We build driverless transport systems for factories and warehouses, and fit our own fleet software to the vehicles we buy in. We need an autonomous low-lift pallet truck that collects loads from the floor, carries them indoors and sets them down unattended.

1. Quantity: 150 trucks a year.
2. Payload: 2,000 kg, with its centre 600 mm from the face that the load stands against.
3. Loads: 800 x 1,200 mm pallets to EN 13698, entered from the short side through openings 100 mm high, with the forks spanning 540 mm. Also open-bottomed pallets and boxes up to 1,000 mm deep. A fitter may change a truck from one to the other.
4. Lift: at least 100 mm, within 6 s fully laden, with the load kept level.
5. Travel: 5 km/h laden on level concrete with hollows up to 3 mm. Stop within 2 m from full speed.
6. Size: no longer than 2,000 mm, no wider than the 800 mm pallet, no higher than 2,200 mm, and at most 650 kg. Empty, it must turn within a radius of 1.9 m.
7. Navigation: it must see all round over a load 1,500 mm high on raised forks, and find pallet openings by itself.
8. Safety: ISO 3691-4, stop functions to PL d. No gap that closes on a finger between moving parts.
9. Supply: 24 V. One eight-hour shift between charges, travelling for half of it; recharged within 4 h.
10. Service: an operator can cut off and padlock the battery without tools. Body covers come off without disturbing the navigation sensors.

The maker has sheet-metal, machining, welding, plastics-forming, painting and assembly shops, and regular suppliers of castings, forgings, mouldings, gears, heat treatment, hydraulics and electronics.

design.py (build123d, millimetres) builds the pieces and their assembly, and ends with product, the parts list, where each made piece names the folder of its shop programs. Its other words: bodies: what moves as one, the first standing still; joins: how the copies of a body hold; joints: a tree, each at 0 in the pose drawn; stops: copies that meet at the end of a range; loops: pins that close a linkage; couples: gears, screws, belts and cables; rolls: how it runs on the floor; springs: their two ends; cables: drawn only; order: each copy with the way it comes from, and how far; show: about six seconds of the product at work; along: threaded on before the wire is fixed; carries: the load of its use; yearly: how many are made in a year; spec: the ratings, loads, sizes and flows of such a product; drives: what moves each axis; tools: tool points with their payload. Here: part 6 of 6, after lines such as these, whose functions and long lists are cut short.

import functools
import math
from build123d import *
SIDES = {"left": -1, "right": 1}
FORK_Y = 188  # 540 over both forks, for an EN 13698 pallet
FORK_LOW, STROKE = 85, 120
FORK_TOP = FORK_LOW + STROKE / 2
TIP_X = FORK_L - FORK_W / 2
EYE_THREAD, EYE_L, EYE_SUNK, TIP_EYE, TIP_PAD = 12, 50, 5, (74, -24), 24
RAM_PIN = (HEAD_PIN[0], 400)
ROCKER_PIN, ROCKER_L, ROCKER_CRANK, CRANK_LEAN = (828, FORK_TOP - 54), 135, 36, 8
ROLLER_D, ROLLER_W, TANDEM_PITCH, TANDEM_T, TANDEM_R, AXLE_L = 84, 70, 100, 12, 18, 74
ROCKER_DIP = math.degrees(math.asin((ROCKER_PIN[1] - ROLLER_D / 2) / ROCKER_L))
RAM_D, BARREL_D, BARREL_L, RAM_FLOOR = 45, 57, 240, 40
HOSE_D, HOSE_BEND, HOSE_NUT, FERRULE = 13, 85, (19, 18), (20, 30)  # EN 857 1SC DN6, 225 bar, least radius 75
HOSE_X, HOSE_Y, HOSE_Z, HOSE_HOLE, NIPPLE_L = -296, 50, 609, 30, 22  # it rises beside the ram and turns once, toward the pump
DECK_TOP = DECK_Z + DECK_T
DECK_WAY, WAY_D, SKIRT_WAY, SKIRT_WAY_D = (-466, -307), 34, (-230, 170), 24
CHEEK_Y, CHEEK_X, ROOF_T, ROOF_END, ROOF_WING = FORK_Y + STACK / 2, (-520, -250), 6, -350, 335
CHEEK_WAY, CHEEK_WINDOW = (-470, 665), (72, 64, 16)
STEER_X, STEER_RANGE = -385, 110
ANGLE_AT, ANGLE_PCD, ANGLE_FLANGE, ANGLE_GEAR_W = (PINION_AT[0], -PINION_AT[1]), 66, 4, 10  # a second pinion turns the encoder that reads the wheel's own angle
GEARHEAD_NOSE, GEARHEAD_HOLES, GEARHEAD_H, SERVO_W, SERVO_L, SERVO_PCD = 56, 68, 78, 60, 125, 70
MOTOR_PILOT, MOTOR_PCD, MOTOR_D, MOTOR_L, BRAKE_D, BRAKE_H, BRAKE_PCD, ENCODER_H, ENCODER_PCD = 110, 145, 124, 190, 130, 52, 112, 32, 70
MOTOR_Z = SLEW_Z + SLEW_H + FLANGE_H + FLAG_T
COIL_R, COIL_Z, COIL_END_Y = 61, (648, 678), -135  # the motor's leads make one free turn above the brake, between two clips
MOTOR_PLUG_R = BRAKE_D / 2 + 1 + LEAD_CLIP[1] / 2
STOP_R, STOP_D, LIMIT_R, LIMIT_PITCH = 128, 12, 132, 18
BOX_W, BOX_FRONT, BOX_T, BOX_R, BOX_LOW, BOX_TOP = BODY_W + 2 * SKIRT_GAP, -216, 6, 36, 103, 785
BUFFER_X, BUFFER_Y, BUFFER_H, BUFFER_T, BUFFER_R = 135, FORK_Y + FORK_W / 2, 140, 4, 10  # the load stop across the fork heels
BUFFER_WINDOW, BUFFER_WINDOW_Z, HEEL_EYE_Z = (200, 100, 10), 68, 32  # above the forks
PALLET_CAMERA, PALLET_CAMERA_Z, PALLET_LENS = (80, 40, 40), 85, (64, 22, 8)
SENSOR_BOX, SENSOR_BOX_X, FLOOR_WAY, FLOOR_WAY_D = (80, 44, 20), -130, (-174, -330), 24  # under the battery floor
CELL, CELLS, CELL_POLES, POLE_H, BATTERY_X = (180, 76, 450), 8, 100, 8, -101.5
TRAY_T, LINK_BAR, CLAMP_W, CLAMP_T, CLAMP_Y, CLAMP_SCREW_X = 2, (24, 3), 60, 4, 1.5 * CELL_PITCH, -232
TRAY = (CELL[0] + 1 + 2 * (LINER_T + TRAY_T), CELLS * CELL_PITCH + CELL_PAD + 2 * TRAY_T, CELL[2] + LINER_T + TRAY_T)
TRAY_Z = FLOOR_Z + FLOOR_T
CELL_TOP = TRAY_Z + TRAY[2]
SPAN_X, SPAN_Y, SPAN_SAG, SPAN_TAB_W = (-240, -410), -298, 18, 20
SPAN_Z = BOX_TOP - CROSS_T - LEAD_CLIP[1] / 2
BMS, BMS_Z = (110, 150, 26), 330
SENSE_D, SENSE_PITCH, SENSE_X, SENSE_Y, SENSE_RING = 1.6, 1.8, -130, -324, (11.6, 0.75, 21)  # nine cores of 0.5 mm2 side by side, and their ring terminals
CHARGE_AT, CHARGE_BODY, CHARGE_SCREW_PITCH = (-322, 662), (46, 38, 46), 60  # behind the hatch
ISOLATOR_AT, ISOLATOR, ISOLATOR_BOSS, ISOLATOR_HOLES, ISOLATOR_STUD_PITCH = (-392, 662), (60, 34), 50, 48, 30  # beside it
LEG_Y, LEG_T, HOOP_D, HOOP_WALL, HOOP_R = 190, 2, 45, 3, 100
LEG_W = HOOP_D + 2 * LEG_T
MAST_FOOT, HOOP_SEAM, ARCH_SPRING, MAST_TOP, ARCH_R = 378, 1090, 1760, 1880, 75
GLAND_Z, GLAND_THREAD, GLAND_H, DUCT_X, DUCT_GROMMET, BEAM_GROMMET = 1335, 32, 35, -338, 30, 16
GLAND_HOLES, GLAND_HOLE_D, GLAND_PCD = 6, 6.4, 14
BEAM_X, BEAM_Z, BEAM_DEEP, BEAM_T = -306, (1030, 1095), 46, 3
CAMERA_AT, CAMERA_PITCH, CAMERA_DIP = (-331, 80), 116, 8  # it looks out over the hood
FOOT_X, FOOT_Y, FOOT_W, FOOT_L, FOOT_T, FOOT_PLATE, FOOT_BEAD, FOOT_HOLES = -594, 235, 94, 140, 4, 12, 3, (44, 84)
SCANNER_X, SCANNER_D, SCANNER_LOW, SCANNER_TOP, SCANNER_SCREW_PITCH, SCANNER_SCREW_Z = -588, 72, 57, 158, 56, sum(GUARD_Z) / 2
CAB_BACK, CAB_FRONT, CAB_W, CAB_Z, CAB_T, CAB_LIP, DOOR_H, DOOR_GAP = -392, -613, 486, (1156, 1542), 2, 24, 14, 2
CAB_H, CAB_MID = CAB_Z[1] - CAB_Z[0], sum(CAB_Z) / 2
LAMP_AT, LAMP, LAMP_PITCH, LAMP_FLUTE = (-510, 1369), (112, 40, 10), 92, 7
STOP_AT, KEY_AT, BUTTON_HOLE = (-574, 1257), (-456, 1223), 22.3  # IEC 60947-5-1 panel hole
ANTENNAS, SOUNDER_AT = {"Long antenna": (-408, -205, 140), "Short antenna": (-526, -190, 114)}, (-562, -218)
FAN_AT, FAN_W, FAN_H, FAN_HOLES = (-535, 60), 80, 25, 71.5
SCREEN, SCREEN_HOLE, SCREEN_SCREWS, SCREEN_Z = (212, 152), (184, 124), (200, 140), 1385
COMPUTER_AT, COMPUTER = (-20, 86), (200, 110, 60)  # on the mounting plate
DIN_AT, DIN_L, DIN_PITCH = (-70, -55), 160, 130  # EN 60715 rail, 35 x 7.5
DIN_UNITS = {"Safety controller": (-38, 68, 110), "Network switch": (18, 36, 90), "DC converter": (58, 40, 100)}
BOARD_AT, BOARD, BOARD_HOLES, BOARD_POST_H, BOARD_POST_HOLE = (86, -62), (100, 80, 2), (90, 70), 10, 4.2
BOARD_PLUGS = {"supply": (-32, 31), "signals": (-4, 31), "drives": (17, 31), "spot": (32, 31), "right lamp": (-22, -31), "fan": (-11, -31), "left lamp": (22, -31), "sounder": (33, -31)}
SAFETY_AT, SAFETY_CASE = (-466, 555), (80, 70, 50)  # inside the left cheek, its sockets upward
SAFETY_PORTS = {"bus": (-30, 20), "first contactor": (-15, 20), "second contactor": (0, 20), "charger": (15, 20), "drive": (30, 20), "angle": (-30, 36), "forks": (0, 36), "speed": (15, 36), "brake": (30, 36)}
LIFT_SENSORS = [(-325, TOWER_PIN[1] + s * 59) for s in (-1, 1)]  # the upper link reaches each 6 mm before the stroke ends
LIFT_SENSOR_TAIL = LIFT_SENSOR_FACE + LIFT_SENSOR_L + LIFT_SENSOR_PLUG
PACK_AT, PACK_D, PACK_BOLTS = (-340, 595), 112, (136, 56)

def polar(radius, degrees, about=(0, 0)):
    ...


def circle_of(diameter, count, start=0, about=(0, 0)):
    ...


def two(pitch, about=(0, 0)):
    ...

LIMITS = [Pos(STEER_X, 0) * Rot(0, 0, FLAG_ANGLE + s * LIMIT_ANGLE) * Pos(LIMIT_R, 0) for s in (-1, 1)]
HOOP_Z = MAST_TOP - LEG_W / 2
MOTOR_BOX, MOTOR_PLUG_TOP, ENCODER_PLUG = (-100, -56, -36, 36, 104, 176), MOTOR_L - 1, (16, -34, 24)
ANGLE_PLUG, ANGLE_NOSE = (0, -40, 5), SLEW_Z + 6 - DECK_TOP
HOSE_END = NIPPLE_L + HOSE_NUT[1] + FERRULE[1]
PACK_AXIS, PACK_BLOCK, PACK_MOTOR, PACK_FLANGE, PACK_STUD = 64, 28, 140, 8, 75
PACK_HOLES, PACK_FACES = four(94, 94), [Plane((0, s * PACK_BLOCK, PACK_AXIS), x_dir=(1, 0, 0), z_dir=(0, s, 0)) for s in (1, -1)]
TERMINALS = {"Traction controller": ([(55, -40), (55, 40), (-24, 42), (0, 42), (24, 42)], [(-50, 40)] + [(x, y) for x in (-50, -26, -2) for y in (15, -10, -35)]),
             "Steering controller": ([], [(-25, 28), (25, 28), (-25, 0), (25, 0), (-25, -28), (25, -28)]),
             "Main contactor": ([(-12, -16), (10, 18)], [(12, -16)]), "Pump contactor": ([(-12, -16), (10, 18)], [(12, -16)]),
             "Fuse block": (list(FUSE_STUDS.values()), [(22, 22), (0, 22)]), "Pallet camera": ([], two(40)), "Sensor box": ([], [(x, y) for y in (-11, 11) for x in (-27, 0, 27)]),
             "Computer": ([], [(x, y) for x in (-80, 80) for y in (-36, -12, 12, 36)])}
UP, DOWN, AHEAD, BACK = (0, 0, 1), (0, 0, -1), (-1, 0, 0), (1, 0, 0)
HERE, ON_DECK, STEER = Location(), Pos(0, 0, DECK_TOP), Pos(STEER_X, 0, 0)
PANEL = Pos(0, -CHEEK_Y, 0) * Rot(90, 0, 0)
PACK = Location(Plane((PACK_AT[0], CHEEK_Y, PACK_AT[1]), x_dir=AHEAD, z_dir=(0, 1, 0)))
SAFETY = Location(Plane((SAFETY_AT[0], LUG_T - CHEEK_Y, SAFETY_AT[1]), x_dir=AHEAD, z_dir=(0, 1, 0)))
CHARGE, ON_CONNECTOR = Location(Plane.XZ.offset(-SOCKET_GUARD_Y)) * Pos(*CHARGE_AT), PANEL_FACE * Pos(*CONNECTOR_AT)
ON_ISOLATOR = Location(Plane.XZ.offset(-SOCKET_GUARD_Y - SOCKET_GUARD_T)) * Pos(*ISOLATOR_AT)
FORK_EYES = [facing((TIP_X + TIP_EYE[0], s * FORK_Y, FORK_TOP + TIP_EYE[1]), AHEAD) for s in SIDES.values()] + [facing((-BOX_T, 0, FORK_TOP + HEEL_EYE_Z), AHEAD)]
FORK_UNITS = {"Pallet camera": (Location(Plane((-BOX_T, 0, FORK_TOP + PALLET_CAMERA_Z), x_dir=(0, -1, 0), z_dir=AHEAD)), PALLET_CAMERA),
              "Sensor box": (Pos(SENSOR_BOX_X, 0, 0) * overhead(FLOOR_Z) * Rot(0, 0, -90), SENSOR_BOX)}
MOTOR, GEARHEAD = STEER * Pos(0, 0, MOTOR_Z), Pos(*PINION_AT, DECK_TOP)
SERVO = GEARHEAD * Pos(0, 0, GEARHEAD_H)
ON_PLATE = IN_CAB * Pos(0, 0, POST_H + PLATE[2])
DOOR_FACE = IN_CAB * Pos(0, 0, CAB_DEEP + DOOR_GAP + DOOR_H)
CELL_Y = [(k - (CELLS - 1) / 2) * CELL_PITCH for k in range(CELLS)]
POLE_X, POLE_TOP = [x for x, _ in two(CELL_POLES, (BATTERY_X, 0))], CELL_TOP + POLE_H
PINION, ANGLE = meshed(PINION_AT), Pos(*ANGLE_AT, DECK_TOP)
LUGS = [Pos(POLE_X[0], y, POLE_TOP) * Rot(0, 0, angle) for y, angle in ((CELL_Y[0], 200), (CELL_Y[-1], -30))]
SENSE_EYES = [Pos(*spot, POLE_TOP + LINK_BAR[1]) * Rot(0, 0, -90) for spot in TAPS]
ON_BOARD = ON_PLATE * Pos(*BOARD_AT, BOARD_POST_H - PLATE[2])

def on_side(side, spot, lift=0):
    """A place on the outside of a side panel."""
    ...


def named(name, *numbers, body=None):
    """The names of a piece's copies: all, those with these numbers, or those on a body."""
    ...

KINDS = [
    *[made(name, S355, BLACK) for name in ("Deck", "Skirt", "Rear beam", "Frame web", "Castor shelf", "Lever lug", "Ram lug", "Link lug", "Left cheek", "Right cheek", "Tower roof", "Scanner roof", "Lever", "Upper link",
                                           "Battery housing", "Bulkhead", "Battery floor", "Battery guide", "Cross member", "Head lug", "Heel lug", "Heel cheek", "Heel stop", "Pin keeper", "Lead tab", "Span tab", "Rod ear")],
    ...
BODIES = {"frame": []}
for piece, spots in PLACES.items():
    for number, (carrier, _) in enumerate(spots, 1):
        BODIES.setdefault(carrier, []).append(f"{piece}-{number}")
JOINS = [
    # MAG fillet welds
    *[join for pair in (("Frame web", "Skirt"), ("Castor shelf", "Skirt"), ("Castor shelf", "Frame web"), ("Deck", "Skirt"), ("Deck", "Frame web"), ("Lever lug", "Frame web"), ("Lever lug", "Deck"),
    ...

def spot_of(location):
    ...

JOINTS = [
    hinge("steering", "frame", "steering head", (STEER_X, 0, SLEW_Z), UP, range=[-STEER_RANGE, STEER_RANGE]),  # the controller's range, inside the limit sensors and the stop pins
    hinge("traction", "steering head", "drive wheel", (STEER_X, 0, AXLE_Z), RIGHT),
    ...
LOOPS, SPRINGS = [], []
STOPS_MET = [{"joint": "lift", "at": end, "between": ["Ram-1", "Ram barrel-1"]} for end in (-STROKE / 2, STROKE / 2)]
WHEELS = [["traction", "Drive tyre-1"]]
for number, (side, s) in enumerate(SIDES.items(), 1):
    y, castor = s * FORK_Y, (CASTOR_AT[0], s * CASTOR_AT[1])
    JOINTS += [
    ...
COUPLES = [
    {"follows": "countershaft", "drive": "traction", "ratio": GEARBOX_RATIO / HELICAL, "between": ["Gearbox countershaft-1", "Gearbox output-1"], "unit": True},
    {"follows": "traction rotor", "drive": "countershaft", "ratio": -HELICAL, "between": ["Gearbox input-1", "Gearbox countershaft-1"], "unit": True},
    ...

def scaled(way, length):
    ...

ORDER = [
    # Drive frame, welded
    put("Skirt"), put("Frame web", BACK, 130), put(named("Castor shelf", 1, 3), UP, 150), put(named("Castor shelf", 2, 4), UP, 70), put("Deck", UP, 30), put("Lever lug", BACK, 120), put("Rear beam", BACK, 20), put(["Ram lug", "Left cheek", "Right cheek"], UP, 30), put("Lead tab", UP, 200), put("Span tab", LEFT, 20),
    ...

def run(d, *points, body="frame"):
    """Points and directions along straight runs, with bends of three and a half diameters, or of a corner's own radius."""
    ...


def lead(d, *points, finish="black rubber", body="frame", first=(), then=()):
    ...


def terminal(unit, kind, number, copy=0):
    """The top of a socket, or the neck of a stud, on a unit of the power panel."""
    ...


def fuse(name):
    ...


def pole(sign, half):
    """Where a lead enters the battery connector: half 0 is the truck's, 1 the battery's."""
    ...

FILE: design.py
def charging(sign):
    return spot_of(CHARGE * Pos(sign * 10, -CHARGE_BODY[1] / 2, 12 - CHARGE_BODY[2]))

def isolator(number):
    """The neck of a stud: 0 from the battery, 1 to the fuse block."""
    return spot_of(ON_ISOLATOR * Pos(*two(ISOLATOR_STUD_PITCH)[number], -ISOLATOR[1] - 10))


def safety(name):
    x, z = SAFETY_PORTS[name]
    return spot_of(SAFETY * Pos(-x, SAFETY_CASE[1] / 2 + 10, z))


def from_safety(name, x, level):
    """Up from a socket of the safety module, and out through the bottom of the left cheek's window."""
    return [safety(name), (x, safety(name)[1], WINDOW_LOW), (x, level, WINDOW_LOW)]


def into_box(number, z=228):
    socket = spot_of(FORK_UNITS["Sensor box"][0] * Pos(*TERMINALS["Sensor box"][1][number], SENSOR_BOX[2] + 10))
    return [lifted(socket, 2, z), socket]


def lifted(point, axis, level):
    return tuple(level if k == axis else value for k, value in enumerate(point))


def into_panel(unit, number, level=-310, copy=0):
    socket = terminal(unit, "socket", number, copy)
    return [lifted(socket, 1, level), socket]


def by_window(x, z, level=-310):
    """Out through the left cheek."""
    return [(x, -150, z), (x, level, z)]


def into_cabinet(point, level=-540):
    return [lifted(point, 0, level), point]


def patch(d, start, end, level=-540, **more):
    return lead(d, *reversed(into_cabinet(start, level)), *into_cabinet(end, level), **more)


def din(unit, row, offset=0):
    x, _, depth = DIN_UNITS[unit]
    return spot_of(ON_PLATE * Pos(DIN_AT[0] + x + offset, DIN_AT[1] + 41 * row, depth - 12))


def sensor_supply(offset, level, z):
    """Along the rail's units at height z, and into an output terminal of the DC converter."""
    turn, end = into_cabinet(din("DC converter", 1, offset), level)
    return [lifted(turn, 2, z), turn, end]


def port(number):
    return spot_of(ON_PLATE * Pos(COMPUTER_AT) * Pos(*TERMINALS["Computer"][1][number], COMPUTER[2] + 10))


def plug(name):
    return spot_of(ON_BOARD * Pos(*BOARD_PLUGS[name], BOARD[2]))


def gland_hole(s, number):
    """The y of a hole in a gland's seal, and its height over the middle. Holes 0, 1 and 5 are the upper ones."""
    aside, up = circle_of(GLAND_PCD, GLAND_HOLES, 90)[number]
    return s * (LEG_Y + aside), up


def by_gland(s, number, level=-540):
    y, up = gland_hole(s, number)
    return [(DUCT_X + up, y, GLAND_Z + up), (level, y, GLAND_Z + up)]


def up_the_leg(s, number, level=-540):
    y, up = gland_hole(s, number)
    return [(-630 + 0.7 * up, y, 350), (-625 + up, y, 886 - up, 120), (DUCT_X + up, y, 1058 - up, 90), *by_gland(s, number, level)]


def from_the_camera(aside, number, level):
    """Up through the mast's beam, along it, and through the grommet into the right leg."""
    (x, y), z = CAMERA_AT, sum(BEAM_Z) / 2
    return [(x + aside, y, BEAM_Z[0] + 6), (x + aside, y, z), (x + aside - 4, 140, z), (x + aside - 4, gland_hole(1, number)[0], z), *by_gland(1, number, level)]


def from_the_lidar(aside, number, level):
    x = DUCT_X + 10 + aside
    return [(x, 0, MAST_TOP - 5), (x, 0, HOOP_Z), (x, gland_hole(1, number)[0], HOOP_Z, ARCH_R), *by_gland(1, number, level)]


def from_pallet_camera(number):
    return spot_of(FORK_UNITS["Pallet camera"][0] * Pos(*TERMINALS["Pallet camera"][1][number], PALLET_CAMERA[2] + 10))


def to_the_mast(aside, up):
    """From the power panel down through the deck and the castor shelves, round the spring, out through the skirt over the left scanner, and up into its foot."""
    (x, y), way, z = (DECK_WAY[0] + 1.2 * aside, DECK_WAY[1] - 1.2 * up), SKIRT_WAY[0] + aside, SKIRT_WAY[1] + up
    return [(x, y, DECK_TOP + 40), (x, y, 186), (-503, way, z), (FOOT_X + 6 + up, way, z), (FOOT_X + 6 + up, way, 262)]


def round_the_motor(d, out, up, plug=None):
    """One of five leads in a bundle: out and up from its middle. From the clip on the brake it makes one free turn of 383 mm round the steering axis, to the clip on the frame.

    Steering winds that turn up to a radius of 47 or lets it out to 88, so the leads bend and are neither twisted nor pulled."""
    def on_coil(body, angle):
        z = COIL_Z[0] + up + (COIL_Z[1] - COIL_Z[0]) * min(max(angle - 270, 0) / 240, 1)
        return [body, scaled((*polar(COIL_R + out, angle, (STEER_X, 0)), z), 1), scaled((*polar(1, angle + 90), 0.1 * (270 < angle < 510)), 1)]

    if plug:
        rise = run(d, plug, lifted(plug, 0, plug[0] + 4), body="steering head")
    else:
        join = 180 + math.degrees(math.acos(COIL_R / MOTOR_PLUG_R))
        onto = on_coil("steering head", join)[1]
        foot = polar(math.sqrt(MOTOR_PLUG_R**2 - COIL_R**2) + up, join - 90, onto[:2])
        rise = run(d, (*foot, MOTOR_Z + MOTOR_PLUG_TOP), (*foot, onto[2], 32 + up), onto, body="steering head") + [on_coil("steering head", angle) for angle in (270, 315)]
    return {"first": [*rise, on_coil("steering head", 360), on_coil("frame", 480)]}, on_coil("frame", 540)[1]


BUNDLE = {"plus": (5.6, 3.5), "minus": (-5.6, 3.5), "pilot": (6, -6.5), "sensors": (0, -6), "camera": (-6, -6.5)}


def in_span(name, x):
    """A lead's place in the bundle that crosses the lift."""
    aside, up = BUNDLE[name]
    return (x, SPAN_Y + aside, SPAN_Z + up)


def across_the_lift(d, name, on_forks, on_frame, **more):
    """Out through the bulkhead's notch, then from clip to clip; the middle of the span swings as the upper link does.

    Its sag is 4.6 mm of slack, of which either end of the stroke takes 3.2."""
    sag = ["left link", scaled(Vector(in_span(name, sum(SPAN_X) / 2)) - Vector(0, 0, SPAN_SAG), 1), AHEAD]
    return lead(d, *on_forks, in_span(name, SPAN_X[0]), body="forks", then=[sag, *run(d, in_span(name, SPAN_X[1]), *on_frame)], **more)


def past_the_heel(name, aside, up):
    """Under the bulkhead, round the left fork's heel, and up through the floor's grommet beside the battery."""
    x, y = FLOOR_WAY[0], FLOOR_WAY[1] + aside
    return [(-211, -50, 228 + up), (-211, -296 + aside, 252 + up), (x, y, 252 + up), (x, y, in_span(name, x)[2]), in_span(name, NOTCH_X)]


def sense_lead(number):
    """From a ring terminal down onto the cells, along them in its own lane, and over the tray's end to the monitor."""
    lanes = [0, 8, 1, 7, 2, 6, 3, 5, 4]
    x, y, z = spot_of(SENSE_EYES[number] * Pos(SENSE_RING[2], 0, 2.15))
    lane, low = SENSE_X + SENSE_PITCH * (lanes[number] - CELLS / 2), CELL_TOP + 4
    return lead(SENSE_D, (x, y, z), (x, y - 6, z), (lane, y - 18, low), (lane, SENSE_Y, low), (lane, SENSE_Y, BMS_TOP + 7), finish="white rubber", body="forks")


def down_the_fork(s, number):
    """From the photo eye in a tip, along the inside of the fork's inner bend and out at its heel."""
    tail, y, z = spot_of(FORK_EYES[s > 0] * Pos(0, 0, EYE_L - EYE_SUNK)), s * (FORK_Y - 69), FORK_TOP - 13.5
    return lead(4, tail, lifted(tail, 0, TIP_X + 10), (TIP_X + 10, y, z), (-196, y, z), (-196, s * 60, z + 10), *into_box(number, 200), finish=YELLOW, body="forks")


TRACTION_UNIT, STEERING_UNIT, RED, BLUE, GREY, YELLOW = "Traction controller", "Steering controller", "#b3261e rubber", "#27508f rubber", "grey rubber", "yellow rubber"
MINUS, BMS_TOP, BMS_Y = terminal(TRACTION_UNIT, "stud", 0), TRAY_Z + BMS_Z + BMS[1] / 2 - 1, -TRAY[1] / 2 - 18
PLUS_LUG, MINUS_LUG = (spot_of(at * Pos(36, 0, 7)) for at in LUGS)
WINDOW_LOW, NOTCH_X, PLUG_Y = CHEEK_WAY[1] - 23, BOX_FRONT + 4, pole(0, 1)[1]
PHASES = [round_the_motor(9, out, up) for out, up in ((4.6, -2.7), (0, 5.3), (-4.6, -2.7))]
TAIL_LEADS = {"brake": round_the_motor(6, -7.6, 4.6), "speed": round_the_motor(6, 7.6, 4.6, spot_of(MOTOR * Pos(0, 0, MOTOR_L + BRAKE_H) * Pos(*ENCODER_PLUG)))}
PUMP_STUDS = [spot_of(PACK * Location(PACK_FACES[0]) * Pos(PACK_D / 2 + 10, y, PACK_STUD)) for y in (20, -20)]
SERVO_PLUGS = [spot_of(SERVO * Pos(-SERVO_W / 2 - 14, 0, SERVO_L - down)) for down in (45, 15)]
SOLENOID, SIDE_Y = spot_of(PACK * Pos(PACK_D / 2 + 52, 0, 90)), CAB_W / 2 + CAB_T
KEY_IN, KEY_OUT = (spot_of(on_side("left", (KEY_AT[0], KEY_AT[1] + z), -40)) for z in (5, -5))
HOSE_FOOT = (HOSE_X, HOSE_Y, RAM_PIN[1] + RAM_FLOOR + HOSE_END)

# Rails. Battery: 8 cells, 25.6 V, 300 Ah, through the battery monitor (300 A, 500 A for 30 s), the 250 A connector and the 300 A isolator to the fuse block; 35 mm2.
#   The isolator is turned by hand behind the hatch, and can be padlocked: off, it leaves fuse block, charging socket and every rail below dead.
#   The monitor measures and balances each cell by nine sense leads, from both end poles and all seven links, and reads a thermistor on the first link.
#   200 A fuse, then two main contactors in series: the switched rail, 171 A rated and 401 A at the peak of all three drives.
#       On it the traction controller (95 A, 286 A peak of its 300; three 16 mm2 cores to the motor), which reads the two lift sensors and switches the pump contactor
#       and the lowering solenoid. 80 A fuse, pump contactor: pump motor (55 A). 40 A fuse: steering drive (21 A, 60 A peak; servo, its encoder and both limit sensors).
#   125 A fuse: charging socket (100 A, 35 mm2). Its pilot goes to the safety module, so the contactors stay open while a charger is plugged in.
#   10 A fuse, up the left leg, both poles through the key switch: DC converter (24 V, 10 A; 160 W drawn). It has a lead each to computer (and so screen), switch,
#   safety controller, interface board, lidar and mast camera. With the key off nothing but the battery monitor draws current.
# Data. Lidar and mast camera: Ethernet to the switch. CAN: computer, interface board, traction controller, and from there steering controller, battery monitor and pallet camera.
# Stops, category 3, PL d to ISO 3691-4. Both contacts of each stop button, both outputs of each scanner and the reset button go to the safety controller, and its safe bus
#   to the safety module on the frame. That has a two-pole output of its own for each main contactor and for the brake, and reads each contactor's mirror contact back,
#   so a welded contact or a shorted lead stops the truck and bars the reset. No stop passes through the interface board, the computer or a motor controller.
#   The module reads the traction encoder (and hands it on to the traction controller) and the angle encoder, so the scanners' fields follow speed and turn.
#   Brake: 20 N m x 21.3 / 0.127 m = 3.35 kN, 13 % of the laden weight.
# Interface board (2 A fuse): four transistors work the side lamps, the blue spot and the sounder; it feeds the fan, and passes CAN and the drives' logic supply down the mast.
# Ties, the boots over the studs, the leads' halves of the small plugs, and all lugs but the battery's are left out
CABLES = [
    lead(HOSE_D, HOSE_FOOT, lifted(HOSE_FOOT, 2, HOSE_FOOT[2] + 4), body="barrel",
         then=run(HOSE_D, lifted(HOSE_FOOT, 2, HOSE_Z - HOSE_BEND - 1), (HOSE_X, HOSE_Y, HOSE_Z, HOSE_BEND), (HOSE_X, CHEEK_Y - HOSE_END, HOSE_Z))[2:]),
    # Battery
    across_the_lift(11, "plus", [PLUS_LUG, in_span("plus", -205)], [(*in_span("plus", -460), 35), (-460, PLUG_Y, 722, 35), (*lifted(pole(1, 1), 2, 722), 35), pole(1, 1)], finish=RED),
    lead(11, MINUS_LUG, (BATTERY_X + 26, 230, MINUS_LUG[2] + 3), (BATTERY_X + 26, BMS_Y, MINUS_LUG[2] + 4), (BATTERY_X + 26, BMS_Y, BMS_TOP), body="forks"),
    across_the_lift(11, "minus", [(BATTERY_X - 42, BMS_Y, BMS_TOP), (BATTERY_X - 42, BMS_Y, in_span("minus", 0)[2]), in_span("minus", NOTCH_X)],
                    [(*in_span("minus", -472), 35), (-468, PLUG_Y, 740, 35), lifted(pole(-1, 1), 2, 740), pole(-1, 1)]),
    across_the_lift(4, "pilot", [(-150, -326, BMS_TOP), (-150, -326, in_span("pilot", 0)[2], 24), in_span("pilot", -203)],
                    [in_span("pilot", -440), (-440, -262, 708), (pole(0, 1)[0], -262, 700), lifted(pole(0, 1), 2, 700), pole(0, 1)], finish=GREY),
    lead(4, (BATTERY_X + 45, BMS_Y, BMS_TOP), (BATTERY_X + 45, BMS_Y, 778), (POLE_X[1], CELL_Y[0] + 30, 778), (POLE_X[1], CELL_Y[0] + 30, POLE_TOP + LINK_BAR[1]), finish=GREY, body="forks"),
    *[sense_lead(number) for number in range(CELLS + 1)],
    # Power
    lead(11, pole(1, 0), (*lifted(pole(1, 0), 2, 526), 33), (-387, -304, 526, 33), isolator(0), finish=RED),
    lead(11, isolator(1), fuse("battery"), finish=RED),
    lead(11, pole(-1, 0), (*lifted(pole(-1, 0), 2, 526), 33), (-361, -306, 526, 33), (-361, -306, 445), MINUS),
    lead(11, fuse("main"), (-281, -292, 584, 33), terminal("Main contactor", "stud", 1), finish=RED),
    lead(11, terminal("Main contactor", "stud", 0), terminal("Main contactor", "stud", 1, 1), finish=RED),
    lead(11, terminal("Main contactor", "stud", 0, 1), (-340, -296, 474), terminal(TRACTION_UNIT, "stud", 1), finish=RED),
    lead(10, terminal("Main contactor", "stud", 0, 1), (-322, -304, 490), (-318, -304, 572), fuse("switched"), finish=RED),
    lead(8, fuse("pump"), (-262, -300, 585), (-262, -302, 470), terminal("Pump contactor", "stud", 1), finish=RED),
    lead(8, terminal("Pump contactor", "stud", 0), (-350, -322, 440), (-496, -310, 655), (-496, PUMP_STUDS[0][1], 655), lifted(PUMP_STUDS[0], 0, -450), PUMP_STUDS[0], finish=RED),
    lead(8, MINUS, (-404, -322, 440), (-496, -322, 668), (-496, PUMP_STUDS[1][1], 668), lifted(PUMP_STUDS[1], 0, -450), PUMP_STUDS[1]),
    lead(11, fuse("charger"), (*lifted(charging(1), 2, 605), 33), charging(1), finish=RED),
    lead(11, MINUS, (-341, -310, 440), (-340, -311, 540), lifted(charging(-1), 2, 610), charging(-1)),
    lead(7, fuse("steering"), (-355, -277, 602), (-410, -320, 595), *into_panel(STEERING_UNIT, 5, -302), finish=RED),
    lead(7, MINUS, (-400, -308, 425), *into_panel(STEERING_UNIT, 5, -316)),
    lead(4, MINUS, (-357, -314, 408), (-337, -290, 585), *into_panel("Fuse block", 1, -277)),
    # Motors
    *[lead(9, end, lifted(end, 1, -294), (stud_at[0], -294, 540), stud_at, finish="orange rubber", **coil) for (coil, end), stud_at in zip(PHASES, [terminal(TRACTION_UNIT, "stud", number) for number in (2, 3, 4)])],
    *[lead(6, end, lifted(end, 1, safety(name)[1]), safety(name), finish=YELLOW, **coil) for name, (coil, end) in TAIL_LEADS.items()],
    *[lead(d, start, (-430, 130, start[2]), (-508, 90, start[2]), (-508, -60, start[2]), *by_window(x, 655, -304), *into_panel(STEERING_UNIT, number, -304), finish=finish)
      for d, start, x, number, finish in ((8, SERVO_PLUGS[0], -485, 2, "orange rubber"), (6, SERVO_PLUGS[1], -475, 0, GREY))],
    # Stop circuit
    *[lead(5, *from_safety(name, x, -322), *into_panel("Main contactor", 0, -322, copy), finish=YELLOW) for copy, (name, x) in enumerate((("first contactor", -482), ("second contactor", -470)))],
    lead(4, *from_safety("charger", -456, -263), spot_of(CHARGE * Pos(0, 9, -CHARGE_BODY[2] - 20)), spot_of(CHARGE * Pos(0, 9, -CHARGE_BODY[2])), finish=YELLOW),
    lead(6, *from_safety("drive", -446, -312), *into_panel(TRACTION_UNIT, 1, -312), finish=GREY),
    lead(5, spot_of(ANGLE * Pos(*ANGLE_PLUG)), (ANGLE_AT[0], -190, DECK_TOP + 5), (-450, -190, DECK_TOP + 5), (-496, -125, DECK_TOP + 5), (-496, -125, 626), lifted(safety("angle"), 2, 626), safety("angle"), finish=YELLOW),
    # Sensors on the forks
    *[down_the_fork(s, number) for s, number in zip(SIDES.values(), (3, 5))],
    lead(4, spot_of(FORK_EYES[2] * Pos(0, 0, EYE_L - EYE_SUNK)), (-80, 0, FORK_TOP + HEEL_EYE_Z), *into_box(0, FORK_TOP + HEEL_EYE_Z), finish=YELLOW, body="forks"),
    lead(5, from_pallet_camera(0), *into_box(1, FORK_TOP + PALLET_CAMERA_Z), finish=GREY, body="forks"),
    across_the_lift(6, "sensors", [*reversed(into_box(4)), *past_the_heel("sensors", 3.5, 0)], [in_span("sensors", -467), *reversed(from_safety("forks", -464, -317))], finish=YELLOW),
    across_the_lift(5, "camera", [from_pallet_camera(1), lifted(from_pallet_camera(1), 0, -75), (-100, -50, 221), *past_the_heel("camera", -4, -7)],
                    [in_span("camera", -444), (-437, -307, 667), (-437, -333, 502), *into_panel(TRACTION_UNIT, 9, -325)], finish=GREY),
    # Signals in the drive frame
    lead(4, spot_of(ON_DECK * LIMITS[0] * Pos(LIMIT_PITCH / 2 + 6, 0, 4)), (-388, 172, DECK_TOP + 4), (-515, 150, DECK_TOP + 4), (-515, -110, DECK_TOP + 4), (-466, -130, 655), (-466, -296, 655), *into_panel(STEERING_UNIT, 1, -296), finish=GREY),
    lead(4, spot_of(ON_DECK * LIMITS[1] * Pos(LIMIT_PITCH / 2 + 6, 0, 4)), (-244, -82, DECK_TOP + 4), (-244, -176, DECK_TOP + 10), (-400, -176, DECK_TOP + 10), (-459, -140, DECK_TOP + 4), (-459, -140, 655), (-459, -300, 655),
         *into_panel(STEERING_UNIT, 3, -300), finish=GREY),
    *[lead(4, spot_of(PANEL * Pos(x, z, LIFT_SENSOR_TAIL)), (x, -273, z), (way, -273, z - 8), (way, -273, 610), (-412, y, 545), *into_panel(TRACTION_UNIT, number, -306), finish=GREY)
      for (x, z), way, y, number in zip(LIFT_SENSORS, (-392, -400), (-310, -289), (4, 5))],
    lead(5, SOLENOID, lifted(SOLENOID, 0, -494), (-494, SOLENOID[1], 682), (-494, -310, 682), *into_panel(TRACTION_UNIT, 2)),
    *[lead(4, *reversed(into_panel(unit, number, level)), *into_panel(TRACTION_UNIT, end, level), finish=finish) for unit, number, end, level, finish in (("Pump contactor", 0, 7, -316, BLUE), (STEERING_UNIT, 4, 3, -318, GREY))],
    lead(4, pole(0, 0), lifted(pole(0, 0), 2, 540), (-374, -328, 540), *into_panel(TRACTION_UNIT, 8, -328), finish=GREY),
    # Up the mast
    lead(6, *reversed(into_panel("Fuse block", 0, -324)), (-440, -324, 470), *to_the_mast(4, 3), *up_the_leg(-1, 5, KEY_AT[0]), lifted(KEY_IN, 1, -165), KEY_IN, finish=RED),
    lead(6, *reversed(into_panel(TRACTION_UNIT, 6, -318)), *to_the_mast(-4, 3)[1:], *up_the_leg(-1, 1, -500), *into_cabinet(plug("drives"), -500), finish=GREY),
    lead(6, *from_safety("bus", -494, -318), *to_the_mast(0, -3.5), *up_the_leg(-1, 4, -564), *into_cabinet(din("Safety controller", -1, 20), -564), finish=YELLOW),
    *[lead(5, (FOOT_X, s * FOOT_Y, SCANNER_TOP + 10), (FOOT_X, s * FOOT_Y, 255), *up_the_leg(s, hole, -552), *into_cabinet(din("Safety controller", 1, -s * 18), -552), finish=YELLOW) for s, hole in zip(SIDES.values(), (2, 4))],
    lead(5, *from_the_camera(-2.4, 3, -540), *into_cabinet(din("Network switch", 1, -8)), finish=BLUE),
    lead(4, *from_the_camera(2.4, 2, -500), (-530, 150, 1300), *sensor_supply(-15, -524, 1305), finish=RED),
    lead(5, *from_the_lidar(2.5, 5, -530), *into_cabinet(din("Network switch", 1, 8), -530), finish=BLUE),
    lead(4, *from_the_lidar(-2.5, 0, -496), (-526, 160, 1364), *sensor_supply(0, -530, 1364), finish=RED),
    lead(4, (DUCT_X, 20, MAST_TOP - LEG_W + 5), (DUCT_X, 20, HOOP_Z), (DUCT_X, gland_hole(1, 1)[0], HOOP_Z, ARCH_R), *by_gland(1, 1, -562), *into_cabinet(plug("spot"), -562)),
    # In the cabinet
    lead(6, KEY_OUT, lifted(KEY_OUT, 1, -170), (-540, -150, KEY_OUT[2]), *into_cabinet(din("DC converter", -1)), finish=RED),
    *[patch(4, din("DC converter", row, offset), end, level, finish=RED) for row, offset, end, level in (
        (1, -8, port(0), -524), (1, 8, plug("supply"), -524), (-1, -10, din("Safety controller", -1, -24), -532), (-1, 10, din("Network switch", -1), -518))],
    patch(5, din("Network switch", 1), port(1), -516, finish=BLUE), patch(4, din("Safety controller", 1), port(2), -534, finish=BLUE), patch(5, port(4), plug("signals"), -510, finish=GREY),
    lead(5, port(6), lifted(port(6), 0, -530), (-560, 0, SCREEN_Z), spot_of(DOOR_FACE * Pos(0, SCREEN_Z - CAB_MID, -32)), finish=GREY),
    *[lead(3, (x, y, CAB_Z[1] - 10), (x, y, 1505), (-570, y + 30, 1480), *into_cabinet(din("Network switch", -1, offset), -570)) for (x, y, _), offset in zip(ANTENNAS.values(), (-10, 10))],
    *[lead(5, spot_of(on_side(side, STOP_AT, -44)), (STOP_AT[0], s * (SIDE_Y - 72), STOP_AT[1]), *into_cabinet(din("Safety controller", -1, 3 - 7 * s), STOP_AT[0]), finish=YELLOW) for side, s in SIDES.items()],
    lead(5, spot_of(on_side("right", KEY_AT, -40)), (KEY_AT[0], SIDE_Y - 66, KEY_AT[1]), (-556, SIDE_Y - 66, KEY_AT[1]), *into_cabinet(din("Safety controller", -1, -14), -556), finish=YELLOW),
    *[lead(3, spot_of(on_side(side, LAMP_AT)), (LAMP_AT[0], s * (SIDE_Y - 25), LAMP_AT[1]), (-566, s * 170, LAMP_AT[1] - 20), *into_cabinet(plug(f"{side} lamp"), -566)) for side, s in SIDES.items()],
    lead(3, (*SOUNDER_AT, CAB_Z[1] - 34), (*SOUNDER_AT, 1470), *into_cabinet(plug("sounder"), SOUNDER_AT[0])),
    lead(3, (FAN_AT[0], FAN_AT[1] - FAN_W / 2, CAB_Z[0] + 20), (FAN_AT[0], -20, CAB_Z[0] + 20), *into_cabinet(plug("fan"), FAN_AT[0])),
]


def forks_through(*lifts):
    """The tandems stay level on the floor while the rockers swing."""
    dips = [math.degrees(math.asin((ROCKER_PIN[1] + lift - ROLLER_D / 2) / ROCKER_L)) - ROCKER_DIP for lift in lifts]
    return [{"move": {"lift": lift, **{f"{side} tandem": round(dip, 1) for side in SIDES}}, "seconds": 0.3, "steady": True} for lift, dip in zip(lifts, dips)]


# An EN 13698 pallet is entered lengthwise only, with the load stop off. Home against the heel stops, it has 45 of the forks under its far cross board, and its centre at 675.
PAYLOAD, LOAD_CENTRE = 2000, BUFFER_X + 600

product = {
    "name": "Autonomous pallet truck",
    "yearly": 150,
    "pieces": {name: entry for kind in KINDS for name, entry in kind.items()},
    "bodies": BODIES,
    "joins": JOINS,
    "joints": JOINTS,
    "stops": STOPS_MET,
    "loops": LOOPS,
    "couples": COUPLES,
    "springs": SPRINGS,
    "rolls": {"along": BACK, "wheels": WHEELS, "driven_by": "traction"},
    "drives": [
        {"joint": "traction", "by": ["Traction stator-1", "Traction rotor-1"], "rated": 113, "peak": 340, "speed": 750, "brake": True},  # 5.58 N m x 21.3 x 0.95; 6 km/h
        {"joint": "steering", "by": ["Steering stator-1", "Steering rotor-1"], "rated": 270, "peak": 540, "speed": 72},  # 1.28 N m x 250 x 0.85
        {"joint": "lift", "by": ["Ram barrel-1", "Ram-1"], "rated": 27000, "peak": 28600, "speed": 30, "brake": True},  # 170 and 180 bar on 45 mm; the brake is the check valve
    ],
    "tools": [{"on": fork, "at": (LOAD_CENTRE, s * FORK_Y, FORK_TOP), "payload_kg": PAYLOAD / 2} for fork, s in zip(named("Fork"), SIDES.values())],
    "carries": [{"on": named("Fork"), "newtons": PAYLOAD * 9.81}],
    "cables": CABLES,
    "order": ORDER,
    "show": [
        *forks_through(-STROKE / 4, -STROKE / 2),
        {"move": {"traction": 270}, "seconds": 1.2},
        *forks_through(*[k * STROKE / 4 for k in range(-1, 3)]),
        {"move": {"traction": 0}, "seconds": 1.2},
        {"move": {"steering": STEER_RANGE}, "seconds": 0.8},
        {"move": {"steering": 0}, "seconds": 0.6},
    ],
    "spec": {"grams": 560000, "volts": 24},
}
